We survey coastal seabeds for harbours and cable routes, and crewed boats now cost more than the data earns. We need an untethered electric survey submarine that two people can launch from the shore.

1. Volume: ten a year.
2. Endurance: 12 hours at 2 to 3 knots on one charge, at a mean draw of 150 W. Our chargers suit a 47 V battery.
3. Depth: 300 m in salt water, sealed to IP68. On deck it sees -10 to 45 °C.
4. Payload, about 5 kg, supplied by us: a multibeam sonar (148 x 90 mm body), two side-scan arrays (335 x 36 x 16 mm), Doppler log, magnetometer, sound-speed probe, camera, lamp, obstacle sounder and antenna. The magnetometer must be kept away from motors and currents.
5. Size: at most 50 kg, 2.4 m long and 400 mm wide and high, for our van racks.
6. It gets put down on quays. No sensor face may touch flat ground.
7. A flat battery is exchanged on the quay with hand tools, without opening any dry space. Charging and reading out data must not open one either.
8. If the drives stop, it floats up by itself, in sea water and in estuaries down to 1,015 kg/m³.
9. It must hold course and also turn at very low speed.
10. A gloved hand must be able to make all drives dead in one movement.
11. Cost: under €35,000 each without our sensors, and no more than €8,000 of dedicated tooling.

The maker is a general engineering firm with machining, sheet work, welding and assembly. Its regular suppliers cover castings, mouldings, composites, formed and printed plastics, rubber, coatings, springs and circuit boards.

**Design reasoning**

**What 300 m and 12 hours ask for**

At 300 m the sea presses with 1,025 x 9.81 x 300 = 3.0 MPa. I size the housings for a proof test at 3.8 MPa.

Energy is 150 W x 12 h = 1.8 kWh. Thirteen 3.6 V cells in series give 47 V. With eight in parallel, 104 cells of 5 Ah hold 1.87 kWh, only 4% more than needed. Cold or worn cells use that up, so before release the pack needs 11 in parallel: if wear takes 20% and cold 10%, to be tested, 143 x 18 Wh x 0.8 x 0.9 = 1.85 kWh remain. The ten extra rows take 195 of the 250 mm still free, but 2.7 kg of cells and about 2.2 kg of tube and holders take nearly all of the free 5 kg, so mass, trim and latch load must be checked again. Groups of 11 don't fill whole rows of four, so the cell links must be laid out anew too. The computer and sensors with stated ratings take about 82 W. That leaves 68 W for propulsion, side-scan arrays, servos and conversion losses.

**Layout: keep little of it dry**

| Choice | Taken | Rejected, and why |
|---|---|---|
| Hull | 190 mm round | 150 mm: the same displacement needs about 2.15 x (190/150)² = 3.4 m |
| Forebody | flooded skin over a frame | one long pressure hull: the tall, narrow nose would bend under 3 MPa |
| Battery | its own pressure housing, between nose and tail | a pack drawn out of a fixed housing: opens a seal at each change |
| Tail fins | four in an X | an upright cross: with 185 mm reach it is 393 mm high and stands on one fin |
| Propulsion | two ducted thrusters beside the tail | one on the axis: cannot turn the hull at low speed, when the fins have little force |

The electronics sit in a 150 mm tube inside the flooded forebody. The magnetometer lies among the forward floats, far from the motors. The hull stands on its drooped forward fins and lower tail fins, 131.6 mm below the axis. The lowest sensor, the multibeam, reaches 115 mm.

**Housings**

- The battery tube is 190 x 6 mm. Where its seal bore ends the stress is 3.8 x 95/5.7 = 63 MPa. The finger rooms behind the latches leave only 2.7 mm of wall, but the bulkhead's spigot backs nearly all of it. Buckling is estimated at 11 MPa.
- The electronics tube sees 3.8 x 75/3.5 = 81 MPa at the same place.
- The flat ends are worse. With a hinged edge, the aft bulkhead's 16 mm floor sees 1.24 x 3.8 x (82/16)² = 124 MPa, and the tail housing's 10 mm floor 142 MPa. Holes can double that locally, which would reach yield. The walls hold these edges, so the true figure is lower. It must be worked out with the holes before release, and the floors thickened if it comes near the alloy's 240 MPa; then the proof test must show it.

Each closure has two O-rings. Its radial screws sit in a wider land that the rings pass untouched.

**A battery joint for wet hands**

A clamp band would stand proud of the skin. Two toggle latches lie inside the 95 mm hull radius instead. Lifting the bow bends the joint with an estimated 105 N m. The joint tips about the bulkhead's edge, 89 mm from the latches' line, so each latch takes 105/(2 x 0.089) = 590 N. Disc springs set each to 830 N. The pull runs 1.9 mm past centre, and a screw locks each lever.

Two guide pins stand 20 mm proud. They engage before the wet-mate plug, whose nose is 10 mm long. The tail slides onto a collar at the other end and is held by four radial screws.

**Fins**

Sealed subsea actuators would strain the cost aim. Four standard servos stand dry in the tail housing and turn 14 mm stainless shafts through screwed glands with two O-rings on each shaft.

At 3 knots, a stalled fin of 0.0078 m² feels about 9.5 N, 18 mm behind its shaft: 0.17 N m. Sea pressure pushes each shaft in with 3.0 x 154 mm² = 462 N. Collar friction is then about 462 x 0.1 x 0.0085 = 0.39 N m. With 0.2 N m allowed for the seals, the need is 0.76 N m. The servo gives 1.1 N m continuously and 3.2 N m at stall.

The crank is half as long as the axes are apart. It drives 1:1 in the middle, the weakest place, and gains torque towards the ±25° limits. The tiller's open fork lets the servo carrier draw out while the shafts stay sealed.

**Thrusters**

Each flooded motor drives a 96 mm propeller directly, so there is no shaft seal. At 0.32 N m and 3,000 rpm it gives 100 W. If the drag at 3 knots is 15 N, propulsion needs 15 x 1.54/0.4 = 58 W at 40% efficiency. The propellers turn opposite ways. The 124 mm nozzles make the vehicle 340 mm wide.

**Floating up**

Foam and trim plates leave the hull about 0.5 kg light in sea water. Four plates in the battery joint weigh 87 g each in water. Removing them raises the reserve to 0.85 kg. Estuary water at 1,015 kg/m³ costs about 1% of 45 kg, or 0.45 kg, so it still floats. Plates behind the nose cap set the pitch.

**Materials and processes at ten a year**

A mould for a metre-long skin would take the whole tooling budget. Forming needs one pattern for each half.

| Pieces | Material | Process, and what it asks |
|---|---|---|
| Forebody skin halves | ASA | vacuum formed, routed; upright split, even 3 mm wall, bonded lugs |
| Nose cap, sail, antenna cap, tail fairing, hatches | resin | printed; edges stop short of a feather |
| Forward and tail fins, tail cone, nozzles, propellers, servo carrier | PA12 | powder printed |
| Formers, joint and tail rings | acetal | milled or turned; cutter radii inside |
| Housings and closures | aluminium 6061-T6 | turned, milled, hard anodised; the battery tube is painted |
| Latches | aluminium 6061-T6 | milled from few sides, anodised |
| Rails, tray | aluminium 5052-H32 | laser cut and bent |
| Fin shafts, tillers, hook pins, trim plates | stainless steel 316, but duplex 1.4462 for the fin shafts | turned, milled or laser cut |
| Floats | foam, closed-cell | milled; one turned |
| Cell holders, pack plates | ABS V0 | milled or laser cut |
| Cell links | steel DC01, nickel-plated | punched, welded to the cells |

The skin is fixed at the nose. From 20 to 45 °C it outgrows its frame by 0.07 x 25 = 1.8 mm, and from 20 to -10 °C it shrinks by 0.07 x 30 = 2.1 mm. It has 2.5 mm of room each way. Sun on deck may bring the 20 + 2.5/0.07 = 56 °C that uses this up, so the skin's heat must be measured and the gap, with the skin screws' holes in the joint ring, widened to suit.

**Bought parts and wiring**

The buyer supplies the listed payload. Survey computer, inertial unit, depth sensor, servos, motors, cells, battery manager, connectors, seals and zincs are bought. Ten wet leads run from the sensors to penetrators in the front cap. Service loops let that cap and the tail lid come 180 mm clear before they are unplugged.

Drives and electronics have separate contactors. A magnetic key on the tail's back holds both in through a reed switch. The key comes with a lanyard tied in its eye, a loop of 2.5 mm cord. It is 150 mm long, which takes gloved fingers but can't reach the nozzles, about 220 mm away. One pull on it makes the drives dead. Charging and Ethernet share a capped port behind a hatch.

**Assembly and service**

Build the frame with its floats, multibeam, magnetometer and nose sensors, then bolt in the closed electronics housing and fit the Doppler log and side-scan arrays. Latch on the battery and fit the skins, with antenna and sound-speed probe. In the tail, glands, shafts and fins go in first, then servos, lid and cone, so these three come off without disturbing a fin seal. To change a battery, take out four tail screws and two lock screws, and open two levers.

**Check against the brief**

| Need | Verdict |
|---|---|
| Launch by two people | about 25 kg each at 50 kg, with handle and sling; to be tried from the shore |
| 1. Ten a year | met: the dedicated tools are forming patterns, simple punches and drilling jigs |
| 2. 12 h, 150 W, 47 V | 47 V met; 12 h missed with cold or worn cells, which use up the 4% that 1.87 against 1.80 kWh leaves, and to be tested with new ones; 3 knots within 150 W to be tested |
| 3. 300 m, IP68 | open until the flat floors, the weak places, are worked out with their holes; then to be tested at 3.8 MPa |
| 3. -10 to 45 °C | skin movement met in the shade, at most 2.1 of 2.5 mm; in the sun, and all else, to be tested |
| 4. Payload | all units housed; other sensors' leads pass about 80 mm from the magnetometer's middle, so their cores must be twisted in pairs and its disturbance tested |
| 5. Mass and size | met as drawn: 45 kg estimated; 2.15 m; about 340 x 340 mm. With the extra cells about 50 kg and 2.35 m, so the mass is open until it is weighed |
| 6. Put down on quays | met: 16 mm under the multibeam, about 14 mm with the tail fins turned; hard landings need the duplex shafts |
| 7. Battery, charge and data | met: no dry space is opened |
| 8. Floats up | to be tested in water; at 1,015 kg/m³ an estimated 0.4 kg light with the four plates out, but only 0.05 kg with them in; at 50 kg, with the longer battery, each is 0.05 kg less, so for estuaries the plates must come out |
| 9. Steering | to be tested: holding course on the fins, turning on the thrusters alone |
| 10. Stop | met with one pull on the key's lanyard |
| 11. Cost | not costed: quotes must be held against €35,000 and, for the tools, €8,000; formed and printed skins, standard servos and seal-less motors serve it |

These weak spots stay open:

- There is no drop weight, so half a litre of leakage uses up the reserve. Leak probes give an early warning, but a drop weight must be added, or the buyer asked whether he can do without.
- Two motors at full rating would empty the battery in under seven hours, so the computer must hold the mean draw to 150 W.
- Dropping the tail 20 mm onto its fins brings a lower shaft close to yield by estimate. On deck the hull belongs in chocks, but for quays the shafts must be of duplex steel 1.4462, which yields at 450 MPa.

Carrying needs a remedy too. The handle lies well ahead of the balance point, so the second person must carry the stern, which is round, wet and can slip onto a foot. So a carrying sling goes in the box with each submarine: rubber-faced webbing, 50 mm wide, choked round the battery tube as far behind the balance point as the handle lies ahead of it, so that each person carries half, and taken off before the dive. Its hold on the wet hull must be tested before release.

The model doesn't have the longer battery yet: it still shows the shorter one with eight cells in parallel. Its fin shafts are still of 316. The key's lanyard, the sling and the chocks aren't drawn either.

design.py (build123d, millimetres) builds the pieces and their assembly, and ends with product, the parts list, where each made piece names the folder of its shop programs. Its other words: bodies: what moves as one, the first standing still; joins: how the copies of a body hold; joints: a tree, each at 0 in the pose drawn; loops: pins that close a linkage; cables: drawn only; order: each copy with the way it comes from, and how far; show: about six seconds of the product at work; yearly: how many are made in a year; spec: the ratings, loads, sizes and flows of such a product; drives: what moves each axis; balances: it walks, flies, swims or balances. Part 1 of 5:

FILE: design.py
"""Electric survey submarine: flooded forebody, exchangeable battery hull, tail with four fins in an X and two ducted thrusters.

Sizes are in the hull's frame: x runs aft from the nose, port is -y, heights are from the axis. STANCE sets it on the floor, nose to the front.
"""
from bisect import bisect
from functools import cache
from itertools import accumulate
from math import atan2, copysign, cos, degrees, exp, hypot, pi, radians, sin, sqrt, tan

from build123d import *


# ---------------------------------------------------------------- hull
HULL_R = 95
AXIS_Z = 131.6  # it lies on its fins
HEADING = Rot(0, 0, 90)
STANCE = Pos(0, 0, AXIS_Z) * HEADING
SEAM_X, ROUND_X, LOFT_X, JOINT_X, TAIL_X, CONE_X = 95, 530, 695, 1155, 1750, 1930
SEAM = 0.3  # between neighbouring covers
GROWTH = 2.5  # the formed fairing is held at the nose and grows aft, 0.07 a kelvin more than its frame
WALL = 3  # formed fairing
BOW_SECTION = (72, 106, 91, 3.2, 2.7, 40)  # half width, top, bottom, fullness above and below, half width of the ridge
MID_SECTION = (HULL_R, HULL_R, HULL_R, 2, 2, 24)
RIDGE_SLOPE, RIDGE_END = 0.066, 565
CREASE = 0.3  # the halves meet in a slight ridge, their draft
LUGS = {"A": (122, 98.5), "B": (335, 113), "C": (508, 124), "D": (122, -83), "E": (377, -86), "F": (785, -86)}  # x, z of the cross screws
LUG_LENGTH, LUG_SEAT, LUG_BORE, BOND = 22, 6, 7, 0.15
ANCHORS = {"A": (22, 86), "D": (27, -72)}  # y, z of the screws that hold these lugs to the nose former
SAIL_NOTCH = [(562, 150), (584, 100), (686, 100), (686, 150)]
SLOT_X, SLOT_Z, SLOT_D, SLOT_Y = (645, 860), 113, 50, 12  # a disc cutter's run, under the sail's foot
CUTTER_R = 5.5  # inside corners of routed pieces

# ---------------------------------------------------------------- nose
FACE_X, RAKE, NOSE_WALL = 26, 21, 4
FACE_SIZE = (0.2, 0.72)  # the flat of the face, as a share of the section's width and height
NOSE_ROUND = (26, 50)  # depth of the rounding at crown and flank
LAMP, SOUNDER, CAMERA = (62, 74, 15), (48, 33, 47), (22, -26, 26)  # x of the face, z, diameter
LAMP_RECESS, CAMERA_CONE = ((22, 18, 8.5), (76, 23, 10)), (15, 52, 30)  # width, height and corner at its floor and 20 ahead; two radii and length
NOSE_SCREWS = [(side * y, z) for y, z in ((12, 96), (64, 4), (12, -80)) for side in (-1, 1)]
NOSE_GRIP, NOSE_RUN = 12, 10  # its rounding runs on so far past the seam, where it is cut square

# ---------------------------------------------------------------- sail
SAIL_HALF = 17
SAIL_SIDE = [(626, 75), (664, 186), (924, 211), (951, 75)]
SAIL_ROUND = (30, 12, 14, 45)  # rounding of leading edge, top and trailing edge; radius of the brow
SAIL_FOOT = [(86, 623, 956, 33), (92, 624, 956, 27), (98, 627, 952, 22), (105, 633, 948, 18.5), (114, 642, 943, 16)]  # z, from x, to x, half width
# x, y: the foot's flare stops on this line about 1.4 thick, short of a feather edge
SAIL_RIM, SAIL_HEEL = [(631, 0), (635, -12.5), (641, -17), (650, -19.5), (664, -22.5), (680, -25), (700, -26)], 952.5
CAP_STEP = [(784, 216), (818, 176), (960, 170), (960, 216)]
CAP_ROWS = [(168, 814, 931, 16), (178, 806, 929, 16), (187, 798, 931, 16), (194, 797, 939, 18), (199, 803, 946, 20), (204, 820, 944, 18), (208, 850, 928, 9)]
GRIP_OUTLINE, GRIP_THROAT, GRIP_RADII = [(660, 109), (678, 168), (811, 180), (816, 109)], [(675, 120), (687, 154), (780, 161), (783, 120)], (24, 12)
GRIP_PAD = (732, 157.4, 4.3, 72, 18, 1.5)  # under the top of the hand opening: x, z, slope, length, width, height
SAIL_SCREWS = [(714, 180), (750, 183), (795, 183), (655, 115), (899, 162), (894, 117)]
CAP_SCREW = SAIL_SCREWS[4]
LIFT_T, LIFT_BOLTS = 8, (68, 84)
LIFT_OUTLINE = [(628, 61), (628, 92), (640, 92), (646, 118), (672, 174), (700, 184), (797, 191), (818, 170), (826, 150), (826, 97), (745, 97), (745, 61)]
LIFT_ANODE, RAIL_ANODE_X = (690, 74), 170  # plate and rails stand on acetal, so each has its own zinc
ANTENNA = (863, 52, 22, 180, 18)  # x, length, width, underside, height
PROBE_HEAD = (602, 118, 28, 40)  # x, z, diameter, length
PROBE_SLITS, PROBE_SLIT = (20, 38), (20, 2, 2)  # in its face: degrees above level; length, width, depth
PROBE_SEAT, PROBE_FOOT, PROBE_PILOT, PROBE_BOLT = (61, 30, 28), (38, 28, 6), (16, 12), (582.5, 8.5)  # the seat: underside, width, height; the probe unscrews from above

# ---------------------------------------------------------------- forward fins and belly
WING_ROOT, WING_DROOP = (-59, -74.5), 29
WING_ROWS = [(-16, 524, 176, 62), (-4, 535, 150, 45), (5, 544, 128, 31), (16, 548, 110, 21), (32, 552, 101, 18), (52, 554, 93, 16),
             (72, 556, 86, 14), (90, 558, 79, 12.5), (103, 560, 73, 11), (110, 563, 68, 8.5), (113, 571, 55, 3)]  # along the span: leading edge, chord, thickness
# x, y: under the hull the root's blend stops on this line about 1.5 thick, short of a feather edge
WING_RIM = [(541, -70), (541, -52), (545, -38), (555, -32.5), (580, -31.5), (608, -34), (630, -43), (660, -54), (685, -62)]
WING_HOLE = (572, 54, 3)  # x, along the span, diameter
TONGUE_X, TONGUE_Y, TONGUE_Z, TONGUE_H, WING_SCREW = (564, 630), (16, 67), -74, 12, (54, -76)
MORTISE_Y, MORTISE_PLAY = (10, 36), 0.1  # the formers' lips hold the tongue's end: 133 N on the tip is 315 N there, and the screws only keep it in
SONAR_HEAD = (277, -73, 42, 36)  # x, z, radius, length
DOPPLER_X, DOPPLER_R, POD_R, POD_Z, BEAM_TILT, BEAM_AT, BEAM_D = 700, 34, 56, -108, 20, 22, 22
POD_L = 80  # its ends stop 1 mm thick, short of a feather edge
SCAN_X, SCAN_LENGTH, SCAN_WIDTH, SCAN_ANGLE, SCAN_SEAT, SCAN_T = 745, 335, 36, 121, 77, 16
SCAN_SCREWS, SCAN_SHOULDER, SCAN_SCALLOP = (6, 329), 3.5, (282, 84, 9)  # the scallop in each shoulder: middle, length, width
SCAN_WINDOW = (-64.3, -30.2)
DRAIN_X, DRAIN_D, DRAIN_ANGLE = (1025.5, 1032.5, 1039.5, 1046.5), 9, 162  # the drain slot is chain-drilled

# ---------------------------------------------------------------- frame
NOSE_FORMER_T, FORMER_T, FORMER_GAP = 16, 12, 0.5
SONAR_FORMERS, FIN_FORMERS, HOUSING_FORMER = (190, 352), (564, 616), SCAN_X
RAIL_Y, RAIL_T, RAIL_H, RAIL_HOLES, RAIL_BEND = 52, 4, 40, (-12, 12), 4
RAIL_FLANGES, RAIL_BOLTS = (33, 76), (40, 65)  # y of each flange's edge and screws: bow, stern
# The forebody hangs on the stern flanges, so each rail flares there and is bolted through the housing former
RAIL_FLARE, FLARE_R, STERN_H, STERN_EDGE_H = (705, 730), 10, 70, 44
STERN_HOLES, STERN_SEAT = (-28, 28), (10, 5.5)  # z of the bolts; diameter and depth of their heads' seats
DUCT_Z, DUCT_D = 42, 32
TIE_RODS, TIE_LENGTH = ((-38, 58), (38, 58)), 400
SONAR_BOLTS, SONAR_PLAY = [(x, 0) for x in (222, 277, 332)], 1  # x, z: the multibeam hangs on the rails and drops out between its formers
SONAR_BODY = (90, -66, 16)  # width, bottom, top
FLOAT_T, RING_FLOAT_T, TAIL_FLOAT_R, TAIL_FLOAT_W = 50, 38, 50, 32  # floats and trim weights leave it level and about 0.5 kg light in sea water
BOW_FLOATS, BAY_FLOAT_T, BAY_FLOAT_Y = 2, 38, 17  # behind the bow floats, the multibeam's plug lies open
RAIL_FLOAT_X, RAIL_FLOAT_L, RAIL_FLOAT_T = 552, 368, 25
SADDLE_ARC, SADDLES = 74, [(x, a) for x in (885, 935, 985) for a in (-38, 38)] + [(x, a) for x in (780, 830) for a in (-57, 57)] + [(x, 180) for x in (800, 850, 900, 950)]
NECK_FLOAT_X, NECK_FLOAT_T, NECK_FLOAT_R, NECK_FLOAT_ARC = 1813, 40, 83.5, 150
SLEEVE_FLOAT_X, SLEEVE_FLOAT_T, SLEEVE_FLOAT_R = 1870, 40, 77.3
CONE_FLOAT = [(36.5, 0), (36.5, 46), (20, 88)]  # radius, length
MAG_Z, MAG_D, MAG_L, MAG_BOLT_Y, MAG_PORT = -52, 32, 100, 11, 12  # in the floats: 110 behind the multibeam, 80 from the leads, 370 from any weight
BRACKET_L, BRACKET_SCREWS, DOPPLER_BOLT_R = 60, (-22, 22), 22
BRACKET_Z = RAIL_HOLES[0] - FORMER_T / 2
# Two stations take the same horseshoe weights, 87 g each in water. The one in the battery joint lies at the centre of buoyancy and sets
# the reserve; emptied, it leaves the vehicle afloat in brackish water of 1008 kg/m3. The one under the nose cap sets the pitch, 3 degrees a shim.
TRIM_D, TRIM_SLOT, TRIM_MOUTH, TRIM_STUDS = 96, 40, 54, (-33, 33)
TRIM_T, SHIM_T, TRIM_FLOAT_T = 3, 0.5, 25
BOW_WEIGHTS, BOW_SHIMS, MID_WEIGHTS = 12, 1, 4
STUD_L, STUD_DEPTH = 80, 8

# ---------------------------------------------------------------- pressure housings
CORD, GROOVE_W, GROOVE_DEPTH, GROOVE_PITCH, SEAL_PLAY = 3.5, 4.8, 2.8, 8, 0.05
FLANGE_T, TUBE_SCREWS, BOLT_R, BOLT_ANGLES = 5, range(0, 360, 60), 60, (45, 135, 225, 315)
#          flange r, seal bore r, length, floor, recess r, radial screws at, first groove at
BULKHEAD = (91.6, 89.3, 47, 16, 75, 12, 29)
LIGHT_BULKHEAD = (*BULKHEAD[:4], 82, *BULKHEAD[5:])  # the aft one carries no pack
CAP = (75, 71.5, 37, 14, 62, 11, 19)
LID = (68, 62.5, 80, 14, 52, 56, 64)
LAND, LAND_END, RAMP = 0.8, 4.5, 2.5  # a tube's screw holes lie in a wider land, which the O-rings pass untouched; it ends so far before their grooves, in a ramp
BULKHEAD_LEAD = (2.5, 4.5)  # finds the fairing's mouth
EDGE_BREAK = 0.4  # of the battery tube's cut edges
BATTERY_BORE, STEP_R, STEP = 89, 91.7, 18  # tube 190 x 6: between its bulkheads it buckles at 110 bar
HEAD_GROOVE = (STEP_R - 4, 7.2)  # radius, width: the tube's step is too thin to countersink, so the heads of cap screws stand in its holes as keys
FRONT_BULKHEAD, AFT_BULKHEAD = JOINT_X - STEP - FLANGE_T, TAIL_X + STEP + FLANGE_T
FRONT_CAP, AFT_CAP, TUBE_BORE = HOUSING_FORMER + FORMER_T, 1058, 71
PORT_R, INNER_PORT = 41, 11
PORTS = {name: (PORT_R * sin(radians(a)), PORT_R * cos(radians(a))) for name, a in
         {"lamp": -18, "probe": 18, "sounder": -54, "antenna": 54, "magnetometer": -90, "camera": 90, "port scan": -126, "starboard scan": 126, "depth": 162}.items()}
PORTS |= {"multibeam": (INNER_PORT, 10), "doppler": (-INNER_PORT, 10)}
VENT_AT, ANODE_AT = (0, 40), (0, -34)
CAP_VENT_AT, CAP_ANODE_AT = (13.5, 35), (-13, 34)  # both vents open into the battery joint, where they are tested at each change of battery
BONDING_ANGLE, BONDING_AT, BONDING_WASHER = 135, 19.5, (6, 0.5, 3.2)  # a screw clamps a bare, greased spot of the battery tube to the bulkhead and its zinc
BONDING_NOTCH = (1144, JOINT_X + 14, -73, -59)  # in the starboard fairing, which leaves its head in view
DOWEL = (3, 10)
DIAMOND = (6.5, 2.2, 0.6)  # the second pin of a pair is relieved toward the first, and takes up 0.12 each way in their distance: length, width, land
DIAMOND_D = DOWEL[0] - 0.04  # over its lands
FLOOD_D, FLOOD_AT, AIR_D = 8, 9, 5  # flooding holes at top and bottom, so far from each battery bulkhead; air holes in the skin
RING_BORE, RING_FLANGE_R, RING_DOWELS, RING_DOWEL = 66, 50, (15, 200), (4, 16)
GUIDE_PINS, GUIDE_R, GUIDE_PIN, GUIDE_PROUD = (30, 195), 82, (8, 40), 20  # they fit one way up only, and are home before the plug enters
SKIN_SCREW_X, SKIN_SCREWS, SKIN_NUT_R, SKIN_NUT = 1071, (-150, -30, 30, 150), 83, (8, 20)  # the screws' barrel nuts slide in the joint ring
# Flanged wet-mate connectors: a peg sets each half's key upright, and the plug's nose floats 0.8.
CONNECTOR_FLANGE, CONNECTOR_BOLT, CONNECTOR_D, SHANK, PEG = (38, 5), 14, 26, (16, 20), (15.5, 3, 4)  # the peg: height above the axis, diameter, length
SOCKET_H, PLUG_NOSE, PLUG_KEY, FACE_GROOVE = 20, (18, 10), (3, 10.5), (10, 12.7, 1.5)

# ---------------------------------------------------------------- latches: x, and distance from the axis
# Carrying bends the joint with 105 N m, 590 N a latch. The springs' 830 N keep it shut; at 3 g the pins bend at 150 MPa and the aluminium sees 135.
RECESS_X, LATCH_W, LATCH_TOP, LATCH_RECESS = 977, 30, 93.5, 33
LATCH_X = RECESS_X + 15  # room for a finger before the lever's tip
LATCH_PIVOT, LINK_PIVOT, HOOK_PIN, LATCH_PIN = (1073, 88), (1054, 86), (1134, 86.5), 6  # the pull runs 1.9 inside the pivot: past centre
LOCK_X, LOCK_SEAT = 1004, (9, 6)  # in the recess near its tip, a screw locks the lever down
TONGUE_W, POST_W, SIDE_PLAY, LATCH_CORNER = 17, 6, 0.3, 3.2
LINK_LOW, LINK_BODY, BARREL_D, BARREL_SEAT = 80, (1088, 1113), 12, 2
# The draw screw pulls the hook through a stack of disc springs, and sets their force
SPRING_POCKET, SPRING_STACK = (1091, 1107), (10, 6.4, 5.2)
BASE_SEAT, BASE_T, BASE_X, BASE_FOOT, BASE_SCREWS = 75.5, 5, (997, 1085.5), 51, (57, 67)  # its leg is bolted to the aft cap
KEEPER_T, KEEPER_FOOT, KEEPER_SCREWS, KEEPER_RAKE, HOOK_ROOM = 11, 53, (60, 74), 20, 79  # bolted to the bulkhead's face
SCALLOP_X, SCALLOP_FLOOR = 1164, 92
SCALLOP_AT = SCALLOP_X - FRONT_BULKHEAD - FLANGE_T  # from the battery tube's end

# ---------------------------------------------------------------- battery, 13 in series by 8 in parallel
CELL_D, CELL_H, CELL_PITCH, ROW_PITCH, ROWS, CELLS_A_ROW = 21.2, 70.6, 22.5, 19.5, 26, 4
PACK_Z, HOLDER_W, HOLDER_T, BUS_T, COVER_T, PACK_FORMER_T = -24, 122, 8, 0.4, 1, 10
POCKET_D, LIP, WINDOW_D, CELL_BED = 21.5, 1, 12, 0.1  # each cell is bonded between two lips, which also keep the plates off its can
DIMPLE_D, DIMPLE_H, PACK_H = 6, LIP + CELL_BED, CELL_H + 2 * (LIP + CELL_BED)
PACK_FLOAT = 2  # at the aft end: the pack outgrows its tube by 0.9 in 25 K
PACK_FROM, PACK_TO = FRONT_BULKHEAD + BULKHEAD[2], AFT_BULKHEAD - BULKHEAD[2] - PACK_FLOAT
PACK_X, HOLDER_L = (PACK_FROM + PACK_TO) / 2, PACK_TO - PACK_FROM - 2 * PACK_FORMER_T
HOLDER_BOLT_Y, BUS_W, BUS_LAP, TERMINAL_L = 55.5, 92, 6, 42
PACK_BOLTS = [(81 * sin(radians(a)), 81 * cos(radians(a))) for a in (-40, 40, 162, 198)]
SIDE_T, SIDE_SCREWS = 2, (-240, -160, -80, 80, 160, 240)  # the sides make a box beam of the two holders
RISER, UPPER_LEAD_Y = (255, -46), 20  # the way up for the lead from the lower terminal; where the upper terminal's leaves
# A leak probe stands in the limber hole of each pack former, 0.7 above the bilge: 10 ml wet one of them, whichever end is down.
LEAK_PROBE, LIMBER_W, LIMBER_H, BILGE_GAP = (12, 8, 3), 14, 21, 0.7
MANAGER, MANAGER_SCREWS = (130, 90, 16), [(x, y) for x in (-58, 58) for y in (-HOLDER_BOLT_Y, HOLDER_BOLT_Y)]

# ---------------------------------------------------------------- electronics
TRAY_FROM, TRAY_W, TRAY_T, TRAY_Z, TRAY_FLANGE, TRAY_BOLTS = 820, 110, 4, -15, -42, ((-24, -33), (24, -33))
TRAY_TO, TRAY_WINDOW, TRAY_TAB = AFT_CAP - CAP[3], (1017, 0, 20, 26), (1032, 72)
# The tray is a channel, dowelled to the aft cap and carried in the bore at its front end; the inertial unit is dowelled to it.
TRAY_NOSE, TRAY_SIDE, TRAY_DOWELS, INERTIAL_DOWELS = (846, 92), 20, ((-31, -33), (31, -33)), ((-15, -10), (15, 10))
SUPPORT_X, SUPPORT_T, SUPPORT_BORE, SUPPORT_PLAY, SUPPORT_BAR, SUPPORT_SCREWS = 832, 10, 60, 0.4, 8, ((826, -40), (826, 40))
LEAK_R, LEAK_ASIDE = 66, 11  # the leak probe stands in the bilge at the end that is down in a dive, so many degrees beside the support's limber hole
UNITS = {"Survey computer": (100, 88, 38), "Inertial unit": (40, 30, 22), "Ethernet switch": (40, 30, 15), "Motor driver": (34, 22, 10), "Servo supply": (34, 20, 12), "Fuse block": (30, 14, 26)}
ON_TRAY, EAR = {"Survey computer": (905, 0), "Inertial unit": (992, -31), "Ethernet switch": (992, 31)}, 5
SOCKETS = {name: (16 * (k % 5 - 2), (28, 14)[k // 5]) for k, name in enumerate(  # y and height on the computer's front
    ("sounder", "lamp", "multibeam", "probe", "antenna", "magnetometer", "port scan", "doppler", "starboard scan", "camera"))}
SOCKET_SIZE = (10, 5, 4)
BOARD_T, STANDOFF = 1.6, 7
POWER_BOARD, POWER_X = (108, 84), 964
CONTROL_BOARD, CONTROL_X = (80, 60), 862
BOARD_INSET = 4.5
POWER_PLUGS = {"battery": (32, 0), "24 V": (-47, 22), "12 V": (-47, 0), "5 V": (-47, -22)}
CONTROL_PLUGS = {"supply": (-32, 8), "bus": (-34, -10), "fin 1": (-22, 24), "fin 2": (-10, 24), "fin 3": (2, 24), "fin 4": (14, 24),
                 "drive 1": (34, 12), "drive 2": (34, 0), "key": (34, -12), "leak": (20, -25), "depth": (4, -25)}

# ---------------------------------------------------------------- tail
TAIL_PROFILE = [(TAIL_X, 95), (1780, 94.3), (1840, 89.5), (1900, 83), (1960, 76), (2000, 70), (2060, 54), (2110, 38), (2135, 27)]
TAIL_END, TAIL_WALL = 2150, 4
STRAKE_R, STRAKE_SPREAD = 93, 11
FIN_ANGLES = {"upper port": -45, "lower port": -135, "lower starboard": 135, "upper starboard": 45}
FIN_X, FIN_RANGE, PAD_R, PAD = 1968, 25, 75, (1936, 2030, 30)
FIN_ROWS = [(76, -24, 84, 17), (100, -22, 80, 16), (125, -19, 74, 13.5), (150, -17, 67, 11), (172, -15, 60, 9), (181, -13, 54, 7), (185, -7, 42, 2.5)]
FIN_SCREWS, FIN_SCREW_SEAT = (91, 100), 7.6
SLOT_COVER = (CONE_X - 14, FIN_X - 9)  # the cone is slotted, to draw off under the fins, and tongues of the fairing fill the slots
HATCH, HATCH_T, HATCH_SCREW = (1838, 116, 50, 16), 2.5, 1795  # x, length, height, corner
TAIL_SCREW_X, TAIL_SCREWS, TAIL_RING_R = 1783, (-115, -65, 65, 115), 86  # with these four out, the whole tail draws off the battery, its seals shut
TAIL_SLEEVE, COLLAR_FLAT = (10, 20, 5.3), (65.5, 3)  # each screw clamps a steel sleeve on a flat of the collar; the ring is centred on these, free to shrink in the cold
SLEEVE_HEAD, SLEEVE_SINK = (11.5, 0.5), 14  # a sleeve's head (diameter, land) keeps it between the ring's countersink and the fairing
COLLAR, CLOCK_PIN, CLOCK_AT = (58, RING_BORE - 0.3, 18), (6, 24), (30, 6)  # the bulkhead's collar: radii, length; the pin in its slot: angle, distance from the face
TAIL_AIR, TAIL_DRAINS, CONE_AIR = (AFT_BULKHEAD + FLOOD_AT, 1814), (AFT_BULKHEAD + FLOOD_AT, 1802, 1814), 1997
KEY_X, KEY_TOP, KEY_SEAT, KEY_D, KEY_EYE = 1875, 99, 83, 14, (94.5, 3)
KEY_PLUG = (8, 2)  # solvent-welded under the magnet
KEY_LEAD = 20  # degrees: the bore's mouth is a cone, 15 down to 12.4, which leads the greased O-ring in (ISO 3601-2) and seats the key
KEY_STEM, KEY_BORE, KEY_GROOVE = 12, (12.4, 13), (74, 2.65, 9.4)  # its O-ring springs out under a step in the bore: one pull frees it
# inside the tail
LID_X, LID_SHOULDER, LID_NECK, SIDE_PORT_X, SIDE_PORT_SEAT = 1808, 50, 62, 1836, 61
HOUSING_X, HOUSING_STEP, HOUSING_FLOOR, HOUSING_END, HOUSING_BORE = LID_X + LID_SHOULDER, 1953, 1982, 1992, 55
LID_SCREWS = (-98, -82, 82, 98)  # behind the hatches: the lid draws out forward with fuses, drivers and board, and the glands stay shut
GLAND_SEAT, GLAND_FOOT, GLAND_TOP, GLAND_D, GLAND_M, GLAND_GROOVES, GLAND_RECESS = 66, 51, 73, 30, 24, (59.3, 62.7), (25, 2.6)
GLAND_LEAD, GLAND_WAY = 0.6, GLAND_D + 0.8  # 30 degree lead-in for the gland's O-ring; its room in the skin
# On deck the hull lies in chocks, where the fins can be tried. Put down on its fins instead, it bends each lower shaft at 27 MPa,
# and at 190 if dropped 20 mm (7 g). Both bushes are in the gland, one each side of the seals.
SHAFT_D, SHAFT_SQUARE, SHAFT_FOOT, SHAFT_TOP, SHAFT_COLLAR, TANG_T, TANG_ROOT = 14, 8, 40, 106, 20, 9, 1
CLIPS = {"Shaft clip": (10, 20, 1.2), "Tiller clip": (6, 12, 0.7)}  # DIN 6799: groove, outside, thickness
END_PLAY = 0.25  # of each fin shaft, from its inner bush to its clip's groove; the clip has 0.05 more
# Each servo's crank runs in the open fork of its tiller, so the carrier draws out and leaves the shafts in place.
# The crank is half as long as the axes are apart: 1:1 in the middle, and 33 degrees at the servo for 25 at the fin.
TILLER_R, TILLER_T, TILLER_W, ARM_R, ARM, ARM_W, FIN_STOP, STOP_D = 42.5, 4, 16, 50, 24, 7.5, 27, 8
FORK_W, FORK_END, FORK_LEAD = 6, 36, 2.5
STOP_L = 18  # each stop is a round-ended wall, whose flat meets the tiller's flank and holds a stalled servo
SERVO_X = FIN_X - 2 * ARM
CARRIER_X, CARRIER_FACE, CARRIER_CORNER, CARRIER_WALL = SERVO_X - 40, 37, 48, 5
CARRIER_BOLTS, CARRIER_DOWEL = [(y, z) for y in (-6, 6) for z in (-31, 31)], (0, 38)
SERVO_CASE, SERVO_AXIS, SERVO_UP, SERVO_DOWN = (40.4, 20), 10.1, 10, 26.7  # standard-size servo, 25-tooth spline
SERVO_EARS = [(x, y) for x in (-34.85, 14.65) for y in (-5, 5)]
IN_LID = [("Motor driver", -25, 0, 90), ("Motor driver", 25, 0, 90), ("Servo supply", 0, 37, 0), ("Fuse block", 0, -39, 0)]  # the fuses draw out past the board's edge
TAIL_STANDOFF, MOTOR_PORT_Y, MOTOR_SOCKET_X, MOTOR_SOCKET = 30, 26, 1884, (13, 7, 16)
WET_SOCKET, WET_PLUG, WET_THREAD = (12, 15), (15, 25), (12, 1, 9)  # each thruster's connector: diameter and length; its locking thread
REED, REED_Z, MAGNET = (5, 4, 14), 37, (6, 20)  # the reed stands on the magnet's axis, in 2.7 mT; it closes at 1 mT

# ---------------------------------------------------------------- thrusters; the starboard one mirrors the port one
THRUSTER_AT, TOE = (2085, -110), 11
NOZZLE = [(50, 45), (50, 22), (52, 9), (56, 1.5), (59.5, 0), (62, 4), (60, 20), (52.5, 45)]
HUB_R, DOME, MOTOR_SEAT, MOTOR_BOLT = 20, 34, 6, 11
BELL_R, BELL_END, PROP_BOLT = 21, 32, 9
PROP_R, PROP_PITCH, PROP_PLANE, PROP_HUB, PROP_FROM, PROP_END, PROP_PHASE = 48, 62, 29, 23.5, 18, 60, 165
BLADE_ROWS = [(20, 24, 4.5), (28, 30, 3.8), (36, 37, 3), (43, 43, 2.4), (49, 45, 2)]  # radius, chord, thickness
FLANK_AT, FLANK_SLOPE, FOOT, FOOT_T, FOOT_SCREWS = (2030, -59), 16, 60, 5, [(x, y) for x in (-21, 21) for y in (-22, 22)]
PYLON = [(10, -11, 32), (62, -33, 48)]  # distance from the thruster's axis, middle, chord
PYLON_T = 11
LEAD_WAY, LEAD_SLIT, SLIT_FROM = 4.6, 3.6, 5  # the motor's 4 mm lead is pressed sideways into its way, so its plug passes no hole in the pylon

# ---------------------------------------------------------------- threads
PITCH = {3: 0.5, 4: 0.7, 5: 0.8, 10: 1.5, 24: 1.5}
CLEAR = {3: 3.4, 4: 4.5, 5: 5.5}
HEAD = {3: 5.5, 4: 7, 5: 8.5}
KEY = {3: 2.5, 4: 3, 5: 4}
NUT = {3: (5.5, 2.4), 5: (8, 4.7)}
SINK = 2.24  # ISO 10642
DOWN, UP = (0, 0, -1), (0, 0, 1)
ON_FLOOR = (Align.CENTER, Align.CENTER, Align.MIN)


# ================================================================ places and shared features
def frame(origin, z_dir, x_dir=None):
    return Location(Plane(origin=origin, x_dir=x_dir, z_dir=z_dir))


def station(x, way=1):
    """Across the hull at x: z points aft (or forward), y up."""
    return frame((x, 0, 0), (way, 0, 0), (0, way, 0))


def radial(x, angle, r=0):
    """On a ray from the axis, so many degrees to starboard of the top: z points out, x aft."""
    out = Vector(0, sin(radians(angle)), cos(radians(angle)))
    return frame(Vector(x, 0, 0) + out * r, out, (1, 0, 0))


def around(r, angle, z=0):
    """A point on a round piece, so many degrees from its y."""
    return (r * sin(radians(angle)), r * cos(radians(angle)), z)


def plain(at, along, d, depth, sink=0):
    return {"at": list(at), "along": list(along), "d": d, "depth": depth} | ({"countersink": sink} if sink else {})


def tapped(at, along, m, depth, through=False):
    core = round(m - PITCH[m], 1)
    thread = depth + 2 * PITCH[m] * through
    return plain(at, along, core, thread + 2 * PITCH[m]) | {"tap": m, "tap_depth": thread, "pitch": PITCH[m]}


def head_room(at, along, m, depth):
    """A countersunk hole in a curved skin, open above its rim."""
    return [*drilled([sunk(at, along, m, depth)]), rod(at, -Vector(along), SINK * m, 3)]


def sunk(at, along, m, depth):
    return plain(at, along, CLEAR[m], depth, SINK * m)


def seated(at, along, m, depth):
    """For a cap screw whose head lies under the face."""
    return plain(at, along, CLEAR[m], depth) | {"seat": [HEAD[m] + 1, m + 0.5]}


def pressed(at, along, d, depth):
    """Reamed for a pin that is pressed in."""
    return plain(at, along, d - 0.03, depth + 1) | {"pin": depth}


def slipped(at, along, d, depth):
    """Reamed through, to slip over a pin."""
    return plain(at, along, d + 0.02, depth + 2) | {"pin": depth}


def outline(points, radius=0):
    with BuildSketch() as sketch:
        with BuildLine():
            Polyline(*points, close=True)
        make_face()
        if radius:
            fillet(sketch.vertices(), radius)
    return sketch.sketch


def rounded(width, height, radius):
    with BuildSketch() as sketch:
        RectangleRounded(width, height, radius)
    return sketch.sketch


def half_section(points):
    """The (radius, z) outline of a round piece."""
    return Plane.XZ * outline(points)


def drilled(holes):
    """What drill, tap and countersink take out."""
    cuts = []
    for hole in holes:
        r, deep = hole["d"] / 2, hole["depth"]
        side = [(r, 0)]
        if "tap" in hole:
            side = [(hole["tap"] / 2, 0), (hole["tap"] / 2, hole["tap_depth"]), (r, hole["tap_depth"])]
        if "countersink" in hole:
            side = [(hole["countersink"] / 2, 0), (r, hole["countersink"] / 2 - r)]
        if "seat" in hole:
            side = [(hole["seat"][0] / 2, 0), (hole["seat"][0] / 2, hole["seat"][1]), (side[0][0], hole["seat"][1]), *side[1:]]
        corners = [(0, -0.6), (side[0][0], -0.6), *side, (r, deep), (0, deep + 0.6 * r)]
        wire = Wire.make_polygon([(a, 0, b) for a, b in corners])
        cuts.append(frame(hole["at"], hole["along"]) * Solid.revolve(Face(wire), 360, Axis.Z).clean())
    return cuts


def rod(at, along, d, length):
    return Solid.make_cylinder(d / 2, length, Plane(at, z_dir=along))


def hexagon(flats):
    with BuildSketch() as sketch:
        RegularPolygon(flats / 2, 6, major_radius=False)
    return sketch.sketch


def spaced(points, count):
    """So many even steps along a finely given line."""
    run = [0, *accumulate((b - a).length for a, b in zip(points, points[1:]))]
    spots = [(bisect(run, s := run[-1] * k / count) - 1, s) for k in range(1, count)]
    return [points[0], *(points[i] + (points[i + 1] - points[i]) * ((s - run[i]) / (run[i + 1] - run[i])) for i, s in spots), points[-1]]


def foil(front, chord, thick):
    """A symmetric four-digit section along x, with a blunt trailing edge."""
    half = lambda t: (thick - 1) * 5 * (0.2969 * sqrt(t) - 0.126 * t - 0.3516 * t**2 + 0.2843 * t**3 - 0.1036 * t**4) + 0.6 * sqrt(t)
    points = [Vector(front + chord * (k / 8) ** 2, copysign(half((k / 8) ** 2), k)) for k in range(-8, 9)]
    return Wire([Edge.make_spline(points, parameters=list(range(17))), Edge.make_line(points[-1], points[0])])


def ellipse(x, a, b):
    return Pos(x, 0) * Wire([Edge.make_ellipse(a, b)])


# ================================================================ skin of the forebody
def girth(x, wall=0, ridge=True, count=40):
    """The port half of the forebody's section, from top to bottom, so far under the skin."""
    blend = sin(pi / 2 * min((x - SEAM_X) / (ROUND_X - SEAM_X), 1))
    half, top, bottom, n_top, n_bottom, wide = (a + (b - a) * blend for a, b in zip(BOW_SECTION, MID_SECTION))
    t = min(max((x - RIDGE_END) / (LOFT_X - RIDGE_END), 0), 1)
    rise = (BOW_SECTION[1] + RIDGE_SLOPE * (x - SEAM_X) - top) * (1 - t * t * (3 - 2 * t))
    fine = []
    for k in range(721):
        a = radians(k / 4)
        high, n = (top, n_top) if k < 360 else (bottom, n_bottom)
        r = ((abs(sin(a)) / half) ** n + (abs(cos(a)) / high) ** n) ** (-1 / n)
        y, z = r * abs(sin(a)), r * cos(a)
        fine.append(Vector(x, -y, z + ridge * (copysign(CREASE * exp(-y / 10), z) + (k < 360) * rise * exp(-((y / wide) ** 4)))))
    ways = [Vector(0, -1, 0), *((b - a).normalized() for a, b in zip(fine, fine[2:])), Vector(0, 1, 0)]
    return spaced([p + Vector(0, -w.Z, w.Y) * wall for p, w in zip(fine, ways)], count)


def half_hull(stations, wall=0, skirt=0):
    """The port half through these stations; a skirt carries it on past the middle, with draft."""
    wires = []
    for x in stations:
        p = girth(x, wall)
        back = [p[-1], p[-1] + Vector(0, skirt, -skirt / 20), p[0] + Vector(0, skirt, skirt / 20), p[0]] if skirt else [p[-1], p[0]]
        wires.append(Wire([Edge.make_spline(p, parameters=list(range(len(p)))), *(Edge.make_line(a, b) for a, b in zip(back, back[1:]))]))
    return Solid.make_loft(wires), Face(wires[-1])


@cache
def forebody(wall=0, skirt=0, past=0):
    bow, last = half_hull([SEAM_X - past + k * (LOFT_X - SEAM_X + past) / 40 for k in range(41)], wall, skirt)
    return bow + Solid.extrude(last, (JOINT_X - GROWTH - LOFT_X + past, 0, 0))


@cache
def fairing_windows(side):
    """What is routed out of a fairing half, seen from the side."""
    head_x, _, _, head_l = SONAR_HEAD
    windows = {}
    for name, (x0, x1, z0, z1) in {
        "latch recess": (RECESS_X, JOINT_X + 14, -LATCH_RECESS / 2, LATCH_RECESS / 2),
        "side-scan window": (SCAN_X - 3, SCAN_X + SCAN_LENGTH + 3, *SCAN_WINDOW),
        "fin slot": (TONGUE_X[0] - 3.5, TONGUE_X[1] + 3.5, TONGUE_Z - TONGUE_H / 2 - 0.7, TONGUE_Z + TONGUE_H / 2 + 0.7),
        "multibeam notch": (head_x - head_l / 2 - 2, head_x + head_l / 2 + 2, -115, -82),
        "doppler notch": (DOPPLER_X - DOPPLER_R - 2, DOPPLER_X + DOPPLER_R + 2, -115, -84),
        **({"bonding notch": BONDING_NOTCH} if side > 0 else {}),
    }.items():
        windows[name] = outline([(x0, z0), (x1, z0), (x1, z1), (x0, z1)], CUTTER_R)
    return windows | {"sail notch": outline(SAIL_NOTCH, CUTTER_R)}


def fairing_holes(side):
    cross = [plain((x, side * 60, z), (0, -side, 0), LUG_BORE, 62) for x, z in LUGS.values()]
    seats = [radial(SKIN_SCREW_X, a, HULL_R - 0.15) for a in SKIN_SCREWS if a * side > 0]
    drain = [radial(x, side * DRAIN_ANGLE, HULL_R) for x in DRAIN_X]
    air = radial(FRONT_BULKHEAD - FLOOD_AT, side * 3, HULL_R + CREASE)
    return cross + [sunk(p.position, -p.z_axis.direction, 4, 6) for p in seats] + [plain(p.position, -p.z_axis.direction, AIR_D if p is air else DRAIN_D, 6) for p in (*drain, air)]


def make_fairing(side):
    with BuildPart() as half:
        add(forebody())
        add(forebody(WALL, 10, 5), mode=Mode.SUBTRACT)
        with Locations((SEAM_X + SEAM, -SEAM / 2, 0)):  # the seams to the nose cap and to the other half
            Box(JOINT_X, 2 * HULL_R, 4 * HULL_R, align=(Align.MIN, Align.MAX, Align.CENTER), mode=Mode.INTERSECT)
        for window in fairing_windows(side).values():
            extrude(Plane.XZ * window, 2 * HULL_R, both=True, mode=Mode.SUBTRACT)
        with BuildSketch(Plane.XZ):
            with Locations((sum(SLOT_X) / 2, SLOT_Z)):
                SlotCenterToCenter(SLOT_X[1] - SLOT_X[0], SLOT_D)
        extrude(amount=SLOT_Y, both=True, mode=Mode.SUBTRACT)
        add(drilled(fairing_holes(-1)), mode=Mode.SUBTRACT)
        if side > 0:
            mirror(about=Plane.XZ, mode=Mode.REPLACE)
    return half.part


def make_port_fairing():
    return make_fairing(-1)


def make_starboard_fairing():
    return make_fairing(1)


def cross_screw_room(x, z, side, seat):
    """A cross screw's hole: the head's seat to port, a nut's pocket to starboard. Both are drawn to port."""
    room = [rod((x, 1, z), (0, -1, 0), CLEAR[3], 60), rod((x, -seat - (side > 0) * NUT[3][1], z), (0, -1, 0), LUG_BORE, 60)]
    return room + ([Solid.extrude(Plane.XZ.offset(seat) * Pos(x, z) * hexagon(NUT[3][0] + 0.3).face(), (0, -3, 0))] if side > 0 else [])


def make_lug(name, side):
    """Bonded into a fairing half"""
    x, z = LUGS[name]
    with BuildPart() as lug:
        with Locations((x, -17, z + copysign(2, z))):
            Box(LUG_LENGTH, 34, 20)
        if name in ANCHORS:
            y, height = ANCHORS[name]
            with Locations((x, -17, height)):
                Box(LUG_LENGTH, 34, 12)
            add(rod((x - LUG_LENGTH / 2, -y, height), (1, 0, 0), 2.8, LUG_LENGTH), mode=Mode.SUBTRACT)
        add(half_hull([x - 15, x - 5, x + 5, x + 15], WALL + BOND, 10)[0], mode=Mode.INTERSECT)
        add(cross_screw_room(x, z, side, LUG_SEAT), mode=Mode.SUBTRACT)
        with Locations((x, -LUG_SEAT - (side > 0) * NUT[3][1], z + copysign(10, z))):  # open to the skin, which leaves no feather edge
            Box(LUG_BORE, 40, 20, align=(Align.CENTER, Align.MAX, Align.CENTER), mode=Mode.SUBTRACT)
        if side > 0:
            mirror(about=Plane.XZ, mode=Mode.REPLACE)
    return lug.part


def nose_body(wall=0):
    rake, lines = tan(radians(RAKE)), []
    for p, ahead in zip(girth(SEAM_X, wall, False, 16), girth(SEAM_X - 60, wall, False, 16)):
        depth = NOSE_ROUND[0] + (NOSE_ROUND[1] - NOSE_ROUND[0]) * (p.Y / BOW_SECTION[0]) ** 2 - wall
        start = FACE_X + wall * hypot(1, rake)
        rim = p + (ahead - p) * ((SEAM_X - start - rake * p.Z - depth) / 60)
        line = []
        for k in range(31):
            out, back = sin(radians(3 * k)), 1 - cos(radians(3 * k))
            y, z = (v * (share + (1 - share) * out) for v, share in zip((rim.Y, rim.Z - 8), FACE_SIZE))
            line.append(Vector(start + rake * (z + 8) + depth * back, y, z + 8))
        lines.append(spaced([*line, p + (p - ahead) * ((NOSE_RUN + bool(wall)) / 60)], 14))
    rings = [[*ring, *(Vector(p.X, -p.Y, p.Z) for p in ring[-2:0:-1])] for ring in zip(*lines)]
    return Solid.make_loft([Wire([Edge.make_spline(ring, periodic=True, parameters=list(range(len(ring) + 1)))]) for ring in rings])


def make_nose_cap():
    lamp, sounder, camera = (station(x, -1) * Pos(0, z) for x, z, _ in (LAMP, SOUNDER, CAMERA))
    with BuildPart() as room:
        add(nose_body(NOSE_WALL))
        add([rod((0, y, z), (1, 0, 0), 13, SEAM_X + 2) for y, z in NOSE_SCREWS], mode=Mode.SUBTRACT)
        add(rod((0, 0, SOUNDER[1]), (1, 0, 0), SOUNDER[2] + 8, SOUNDER[0] + 10), mode=Mode.SUBTRACT)
        add(lamp * Pos(0, 0, -5) * Solid.extrude(rounded(58, 29, 12).face(), (0, 0, 40)), mode=Mode.SUBTRACT)
        add(camera * Pos(0, 0, -6) * Solid.make_cone(CAMERA_CONE[0] + 0.5, *CAMERA_CONE[1:]), mode=Mode.SUBTRACT)
    with BuildPart() as cap:
        add(nose_body())
        split(bisect_by=Plane.YZ.offset(SEAM_X), keep=Keep.BOTTOM)
        add(room.part, mode=Mode.SUBTRACT)
        add([rod((0, 0, z), (1, 0, 0), d + 1, x + 12) for x, z, d in (LAMP, SOUNDER, CAMERA)], mode=Mode.SUBTRACT)
        loft([lamp * Pos(0, 0, 20 * k) * rounded(*size) for k, size in enumerate(LAMP_RECESS)], mode=Mode.SUBTRACT)
        add(camera * Solid.make_cone(*CAMERA_CONE), mode=Mode.SUBTRACT)
        for y, z in NOSE_SCREWS:
            add([rod((SEAM_X + 1, y, z), (-1, 0, 0), CLEAR[4], 20), rod((SEAM_X - NOSE_GRIP, y, z), (-1, 0, 0), 7.8, SEAM_X)], mode=Mode.SUBTRACT)
    return cap.part


# ================================================================ sail
def planform(z, x0, x1, half):
    with BuildSketch(Plane.XY.offset(z)) as sketch:
        with Locations(((x0 + x1) / 2, 0)):
            SlotOverall(x1 - x0, 2 * half)
    return sketch.sketch


def sail_slice(angle):
    """The sail's side outline, where its edges have rounded over so far."""
    front, top, back, brow = SAIL_ROUND
    f = 1 - cos(radians(angle))
    moves = [(front * f, 0), (front * f - 4 * f, -top * f), (-back * f, -top * f), (-back * f, 0)]
    with BuildSketch(Plane.XZ.offset(SAIL_HALF * sin(radians(angle)))) as sketch:
        with BuildLine() as line:
            Polyline(*[(x + dx, z + dz) for (x, z), (dx, dz) in zip(SAIL_SIDE, moves)], close=True)
            fillet(line.vertices().sort_by(Axis.Y)[2], brow * (1 - f / 2))
        make_face()
    return sketch.sketch


@cache
def lift_sketch():
    with BuildSketch() as sketch:
        add(outline(LIFT_OUTLINE, 3))
        add(offset(outline(GRIP_OUTLINE, GRIP_RADII[0]), 0.4, mode=Mode.PRIVATE), mode=Mode.SUBTRACT)
    return sketch.sketch


def sail_rim():
    """The port half of the sail from above."""
    half = -SAIL_RIM[-1][1]
    with BuildSketch() as sketch:
        with BuildLine():
            Spline(*SAIL_RIM, tangents=[(0, -1), (1, 0)], tangent_scalars=(1, 1))
            flank = Line(SAIL_RIM[-1], (SAIL_HEEL - half, -half))
            TangentArc(flank @ 1, (SAIL_HEEL, 0), tangent=(1, 0))
            Line((SAIL_HEEL, 0), SAIL_RIM[0])
        make_face()
    return sketch.sketch


def make_sail(side):
    with BuildPart() as deck:
        add(forebody(-0.25, 10))
        extrude(Plane.XZ * Pos(0, 0.25) * outline(SAIL_NOTCH), HULL_R, both=True, mode=Mode.SUBTRACT)
    with BuildPart() as sail:
        loft([sail_slice(a) for a in range(0, 91, 15)])
        loft([planform(*row) for row in SAIL_FOOT])
        extrude(sail_rim(), 3 * HULL_R, dir=UP, mode=Mode.INTERSECT)
        add(deck.part, mode=Mode.SUBTRACT)
        extrude(Plane.XZ * outline(CAP_STEP, 8), HULL_R, both=True, mode=Mode.SUBTRACT)
        extrude(Plane.XZ * offset(outline(GRIP_OUTLINE, GRIP_RADII[0]), 0.1, mode=Mode.PRIVATE), HULL_R, both=True, mode=Mode.SUBTRACT)
        extrude(Plane.XZ * offset(outline(LIFT_OUTLINE, 3), 0.4, mode=Mode.PRIVATE), LIFT_T / 2, both=True, mode=Mode.SUBTRACT)
        with BuildSketch(Plane.XZ):  # hollow behind the handle, for the antenna's lead
            with Locations((ANTENNA[0] - 3, 135)):
                RectangleRounded(ANTENNA[1] - 2, 100, 5)
        extrude(amount=SAIL_HALF - 4.5, both=True, mode=Mode.SUBTRACT)
        with Locations((CAP_SCREW[0], 0, CAP_SCREW[1] + 4)):  # for the cap's tongue
            Box(16.6, LIFT_T, 24, mode=Mode.SUBTRACT)
        for x, z in SAIL_SCREWS:
            add(cross_screw_room(x, z, side, LUG_SEAT + 2), mode=Mode.SUBTRACT)
        if side > 0:
            mirror(about=Plane.XZ, mode=Mode.REPLACE)
    return sail.part


def make_port_sail():
    return make_sail(-1)


def make_starboard_sail():
    return make_sail(1)


def make_handle_liner():
    slices = []
    for angle in (90, 60, 35, 15):
        f = 0.94 * (1 - cos(radians(angle)))
        corners = [(a + (c - a) * f, b + (d - b) * f) for (a, b), (c, d) in zip(GRIP_THROAT, GRIP_OUTLINE)]
        slices.append((2 + (SAIL_HALF - 1.9) * (sin(radians(angle)) * 0.8 + angle / 450), outline(corners, GRIP_RADII[1] + (GRIP_RADII[0] - GRIP_RADII[1]) * f)))
    with BuildPart() as liner:
        extrude(Plane.XZ * outline(GRIP_OUTLINE, GRIP_RADII[0]), SAIL_HALF, both=True)
        loft([Plane.XZ.offset(y) * s for y, s in slices] + [Plane.XZ.offset(-y) * s for y, s in slices[::-1]], mode=Mode.SUBTRACT)
        x, z, slope, length, width, height = GRIP_PAD
        extrude(Pos(x, 0, z - height) * Rot(0, -slope, 0) * rounded(length, width, 4), 8)
    return liner.part


def make_antenna_cap():
    x, length, width, low, high = ANTENNA
    with BuildPart() as cap:
        loft([planform(*row) for row in CAP_ROWS])
        extrude(Plane.XZ * offset(outline(CAP_STEP, 8), -0.2, mode=Mode.PRIVATE), HULL_R, both=True, mode=Mode.INTERSECT)
        with Locations((x, 0, low + high - 20)):
            Box(length + 0.3, width + 0.3, 40, mode=Mode.SUBTRACT)
        with Locations((CAP_SCREW[0], 0, CAP_SCREW[1] + 5)):
            Box(16, LIFT_T, 24)
        add(rod((CAP_SCREW[0], -10, CAP_SCREW[1]), (0, 1, 0), CLEAR[3], 20), mode=Mode.SUBTRACT)
    return cap.part


LIFT_HOLES = [tapped((x, z, LIFT_T / 2), (way, 0, 0), 5, 12) for x, way in ((FIN_FORMERS[1] + FORMER_T, 1), (HOUSING_FORMER, -1)) for z in LIFT_BOLTS]
LIFT_CROSS = [plain((x, z, LIFT_T), DOWN, CLEAR[3], LIFT_T + 1) for x, z in SAIL_SCREWS[:4]] + [tapped((*LIFT_ANODE, LIFT_T), DOWN, 5, LIFT_T, True)]


def make_lifting_plate():
    """Takes the handle's load down to the frame"""
    with BuildPart() as plate:
        extrude(lift_sketch(), LIFT_T, dir=UP)
        add(drilled(LIFT_HOLES + LIFT_CROSS), mode=Mode.SUBTRACT)
    return plate.part


# ================================================================ forward fins and belly
def hull_room():
    return rod((ROUND_X - 40, 0, 0), (1, 0, 0), 2 * HULL_R + 0.5, 400)


def make_wing(side):
    root, (hole_x, hole_span, hole_d) = Pos(0, *WING_ROOT) * radial(0, -90 - WING_DROOP), WING_HOLE
    with BuildPart() as tongue:
        with BuildSketch(Plane.XZ.offset(TONGUE_Y[0])):
            with Locations((sum(TONGUE_X) / 2, TONGUE_Z)):
                RectangleRounded(TONGUE_X[1] - TONGUE_X[0], TONGUE_H, 2)
        extrude(amount=TONGUE_Y[1] - TONGUE_Y[0])
        chamfer(tongue.faces().sort_by(Axis.Y)[-1].edges(), 1)
    with BuildPart() as wing:
        loft([root * Pos(0, 0, s) * Face(foil(*row)) for s, *row in WING_ROWS])
        with BuildSketch():
            with BuildLine():
                Spline(*WING_RIM)
                Polyline(WING_RIM[0], *((x, -2 * HULL_R) for x, _ in (WING_RIM[0], WING_RIM[-1])), WING_RIM[-1])
            make_face()
        extrude(amount=2 * HULL_R, dir=DOWN, mode=Mode.INTERSECT)
        add([hull_room(), root * rod((hole_x, -15, hole_span), (0, 1, 0), hole_d, 30)], mode=Mode.SUBTRACT)
        add(tongue.part)
        for x in FIN_FORMERS:
            at = (x + FORMER_T / 2, -WING_SCREW[0], WING_SCREW[1])
            add([rod(at, UP, CLEAR[4], 9), rod(at, DOWN, 7.6, 50)], mode=Mode.SUBTRACT)
        if side > 0:
            mirror(about=Plane.XZ, mode=Mode.REPLACE)
    return wing.part


def make_port_wing():
    return make_wing(-1)


def make_starboard_wing():
    return make_wing(1)


def beams(lift=0):
    """The faces of the Doppler log's four transducers, about its axis."""
    z = POD_Z + (BEAM_AT - 8) * tan(radians(BEAM_TILT))
    return [Rot(0, 0, a) * Pos(BEAM_AT, 0, z) * Rot(0, -BEAM_TILT, 0) * Pos(0, 0, lift) for a in BOLT_ANGLES]


def belly_cone(r, lift):
    return [(0, POD_Z + lift), (8, POD_Z + lift), (r, POD_Z + lift + (r - 8) * tan(radians(BEAM_TILT)))]

def make_doppler_pod():
    with BuildPart() as pod:
        revolve(half_section([*belly_cone(POD_R - 4, 0), (POD_R, -86), (POD_R, -70), (0, -70)]), Axis.Z)
        add(Pos(-DOPPLER_X, 0, 0) * hull_room(), mode=Mode.SUBTRACT)
        Box(POD_L, 2 * HULL_R, 3 * HULL_R, mode=Mode.INTERSECT)
        revolve(half_section([*belly_cone(DOPPLER_R + 0.5, 4), (DOPPLER_R + 0.5, -60), (0, -60)]), Axis.Z, mode=Mode.SUBTRACT)
        add([rod(around(BEAM_AT - 0.6, a, POD_Z - 1), UP, BEAM_D + 1.2, 20) for a in BOLT_ANGLES], mode=Mode.SUBTRACT)
        add(drilled([sunk((0, 0, POD_Z), UP, 4, 6)]), mode=Mode.SUBTRACT)
    return pod.part


# ================================================================ frame
def inside(stations, gap):
    """The room in the fairing that all these stations leave, less a gap."""
    with BuildSketch() as room:
        Circle(2 * HULL_R)
        for x in stations:
            with BuildSketch(mode=Mode.INTERSECT):
                if x >= ROUND_X:
                    Circle(HULL_R - WALL - gap)
                    continue
                port = [(p.Y, p.Z) for p in girth(x, WALL + gap, False, 12)]
                with BuildLine():
                    for k in range(0, 12, 2):
                        ThreePointArc(*port[k:k + 3])
                    mirror(about=Plane.YZ)
                make_face()
    return room.sketch


def rail_notches():
    return [Pos(side * (RAIL_Y + 40), 0) * rounded(80, RAIL_H + 12, CUTTER_R) for side in (-1, 1)]


def scan_seats(corner):
    return [Rot(0, 0, side * SCAN_ANGLE) * Pos(0, SCAN_SEAT + 20) * rounded(SCAN_WIDTH + 2 * corner + 1, 40, corner) for side in (-1, 1)]


def rail_taps(z, heights=RAIL_HOLES):
    return [tapped((side * RAIL_Y, y, z), (-side, 0, 0), 4, 14) for side in (-1, 1) for y in heights]


TIE_HOLES = [plain((y, z, FORMER_T), DOWN, CLEAR[5], FORMER_T + 1) for y, z in TIE_RODS]
BOW_RAIL_BOLTS, STERN_RAIL_BOLTS = ([(side * y, z) for side in (-1, 1) for z in heights] for y, heights in zip(RAIL_BOLTS, (RAIL_HOLES, STERN_HOLES)))
ANCHOR_HOLES = [plain((side * y, z, 0), UP, 3.9, NOSE_FORMER_T + 1) for y, z in ANCHORS.values() for side in (-1, 1)]
BOW_STUD_TAPS = [tapped((y, CAMERA[1], 0), UP, 5, NOSE_FORMER_T, True) for y in TRIM_STUDS]
NOSE_FORMER_HOLES = ([tapped((y, z, 0), UP, 4, NOSE_FORMER_T, True) for y, z in NOSE_SCREWS] + [tapped((0, z, 0), UP, 10, NOSE_FORMER_T, True) for _, z, _ in (LAMP, SOUNDER, CAMERA)]
                     + [seated((y, z, 0), UP, 4, NOSE_FORMER_T + 1) for y, z in BOW_RAIL_BOLTS] + ANCHOR_HOLES + BOW_STUD_TAPS)


def nose_former_sketch():
    with BuildSketch() as sketch:
        add(inside([SEAM_X], FORMER_GAP))
        with Locations((-36, 58), (36, 58)):  # flooding holes
            Circle(14, mode=Mode.SUBTRACT)
        with Locations((-46, -60), (46, -60)):
            Circle(6.5, mode=Mode.SUBTRACT)
    return sketch.sketch


def make_nose_former():
    with BuildPart() as former:
        extrude(nose_former_sketch(), NOSE_FORMER_T, dir=UP)
        add(drilled(NOSE_FORMER_HOLES), mode=Mode.SUBTRACT)
    return former.part


SONAR_FORMER_HOLES = TIE_HOLES + rail_taps(FORMER_T / 2)


def sonar_former_sketch(k):
    with BuildSketch() as sketch:
        add(inside([SONAR_FORMERS[k]], FORMER_GAP + 0.4))
        add(rail_notches(), mode=Mode.SUBTRACT)
        with Locations((0, DUCT_Z), (0, -16)):
            Circle(DUCT_D / 2, mode=Mode.SUBTRACT)
    return sketch.sketch


def make_sonar_former(k):
    with BuildPart() as former:
        extrude(sonar_former_sketch(k), FORMER_T, dir=UP)
        add(drilled(SONAR_FORMER_HOLES), mode=Mode.SUBTRACT)
    return former.part


def make_front_sonar_former():
    return make_sonar_former(0)


def make_rear_sonar_former():
    return make_sonar_former(1)


WING_TAPS = [tapped((side * WING_SCREW[0], TONGUE_Z + TONGUE_H / 2, FORMER_T / 2), (0, 1, 0), 4, 14) for side in (-1, 1)]
MAG_HOLES = [plain((y, MAG_Z, FORMER_T), DOWN, d, FORMER_T + 1) for y, d in ((-MAG_BOLT_Y, CLEAR[4]), (MAG_BOLT_Y, CLEAR[4]), (0, MAG_PORT))]
FIN_FORMER_HOLES = [seated((0, z, 0), UP, 5, FORMER_T + 1) for z in LIFT_BOLTS] + TIE_HOLES + rail_taps(FORMER_T / 2) + WING_TAPS + MAG_HOLES


def fin_former_sketch():
    with BuildSketch() as sketch:
        add(inside([ROUND_X], FORMER_GAP))
        add(rail_notches(), mode=Mode.SUBTRACT)
        ledge, height = TONGUE_Z + TONGUE_H / 2, TONGUE_H + MORTISE_PLAY
        with Locations(*[(side * (MORTISE_Y[0] + 40), ledge - height / 2) for side in (-1, 1)]):
            RectangleRounded(80, height, CUTTER_R, mode=Mode.SUBTRACT)
        with Locations(*[(side * (MORTISE_Y[1] + 40), ledge - 30) for side in (-1, 1)]):
            Rectangle(80, 60, mode=Mode.SUBTRACT)
        with Locations((0, DUCT_Z)):
            Circle(DUCT_D / 2, mode=Mode.SUBTRACT)
        with Locations((0, -12)):
            RectangleRounded(56, 48, 16, mode=Mode.SUBTRACT)
    return sketch.sketch


def make_fin_former():
    with BuildPart() as former:
        extrude(fin_former_sketch(), FORMER_T, dir=UP)
        add(drilled(FIN_FORMER_HOLES), mode=Mode.SUBTRACT)
    return former.part


def radial_taps(r, angles, z, m, depth, through=False):
    return [tapped(around(r, a, z), around(-1, a), m, depth, through) for a in angles]


STERN_RAIL_SEATS = [plain((y, z, FORMER_T), DOWN, CLEAR[5], FORMER_T + 1) | {"seat": list(STERN_SEAT)} for y, z in STERN_RAIL_BOLTS]
HOUSING_FORMER_HOLES = ([seated((0, z, FORMER_T), DOWN, 5, FORMER_T + 1) for z in LIFT_BOLTS] + STERN_RAIL_SEATS
                        + [plain(around(BOLT_R, a, FORMER_T), DOWN, CLEAR[5], FORMER_T + 1) for a in BOLT_ANGLES] + radial_taps(SCAN_SEAT, (-SCAN_ANGLE, SCAN_ANGLE), SCAN_SCREWS[0], 4, 11)
                        + [slipped(around(BOLT_R, a, FORMER_T), DOWN, RING_DOWEL[0], FORMER_T) for a in RING_DOWELS])


def housing_former_sketch():
    with BuildSketch() as sketch:
        add(inside([ROUND_X], FORMER_GAP))
        Circle(PORT_R + 11, mode=Mode.SUBTRACT)
        add(scan_seats(CUTTER_R), mode=Mode.SUBTRACT)
        with Locations((20, 91)):  # the antenna's lead
            RectangleRounded(13, 32, CUTTER_R, mode=Mode.SUBTRACT)
    return sketch.sketch


def make_housing_former():
    with BuildPart() as former:
        extrude(housing_former_sketch(), FORMER_T, dir=UP)
        add(drilled(HOUSING_FORMER_HOLES), mode=Mode.SUBTRACT)
    return former.part


RAIL_FROM, RAIL_TO = SEAM_X + NOSE_FORMER_T, HOUSING_FORMER
FORMER_SCREWS = [(x + FORMER_T / 2, z) for x in SONAR_FORMERS + FIN_FORMERS for z in RAIL_HOLES]
RAIL_WEB_HOLES = FORMER_SCREWS + SONAR_BOLTS + [(DOPPLER_X + x, z) for x in BRACKET_SCREWS for z in RAIL_HOLES]
RAIL_TAPS = [tapped((RAIL_FROM, -RAIL_BOLTS[0], z), (1, 0, 0), 4, RAIL_T, True) for z in RAIL_HOLES]
RAIL_TAPS += [tapped((RAIL_ANODE_X, -RAIL_Y, 0), (0, -1, 0), 5, RAIL_T, True)]
STERN_FLANGE_HOLES = [plain((RAIL_TO, -RAIL_BOLTS[1], z), (-1, 0, 0), CLEAR[5], RAIL_T + 1) for z in STERN_HOLES]


def rail_side():
    """The flared web from the side, run on past both flanges."""
    half = [(RAIL_FROM - RAIL_H, RAIL_H / 2), (RAIL_FLARE[0], RAIL_H / 2), (RAIL_FLARE[1], STERN_H / 2), (RAIL_TO + RAIL_H, STERN_H / 2)]
    return outline([(x, -z) for x, z in half] + half[::-1], FLARE_R)
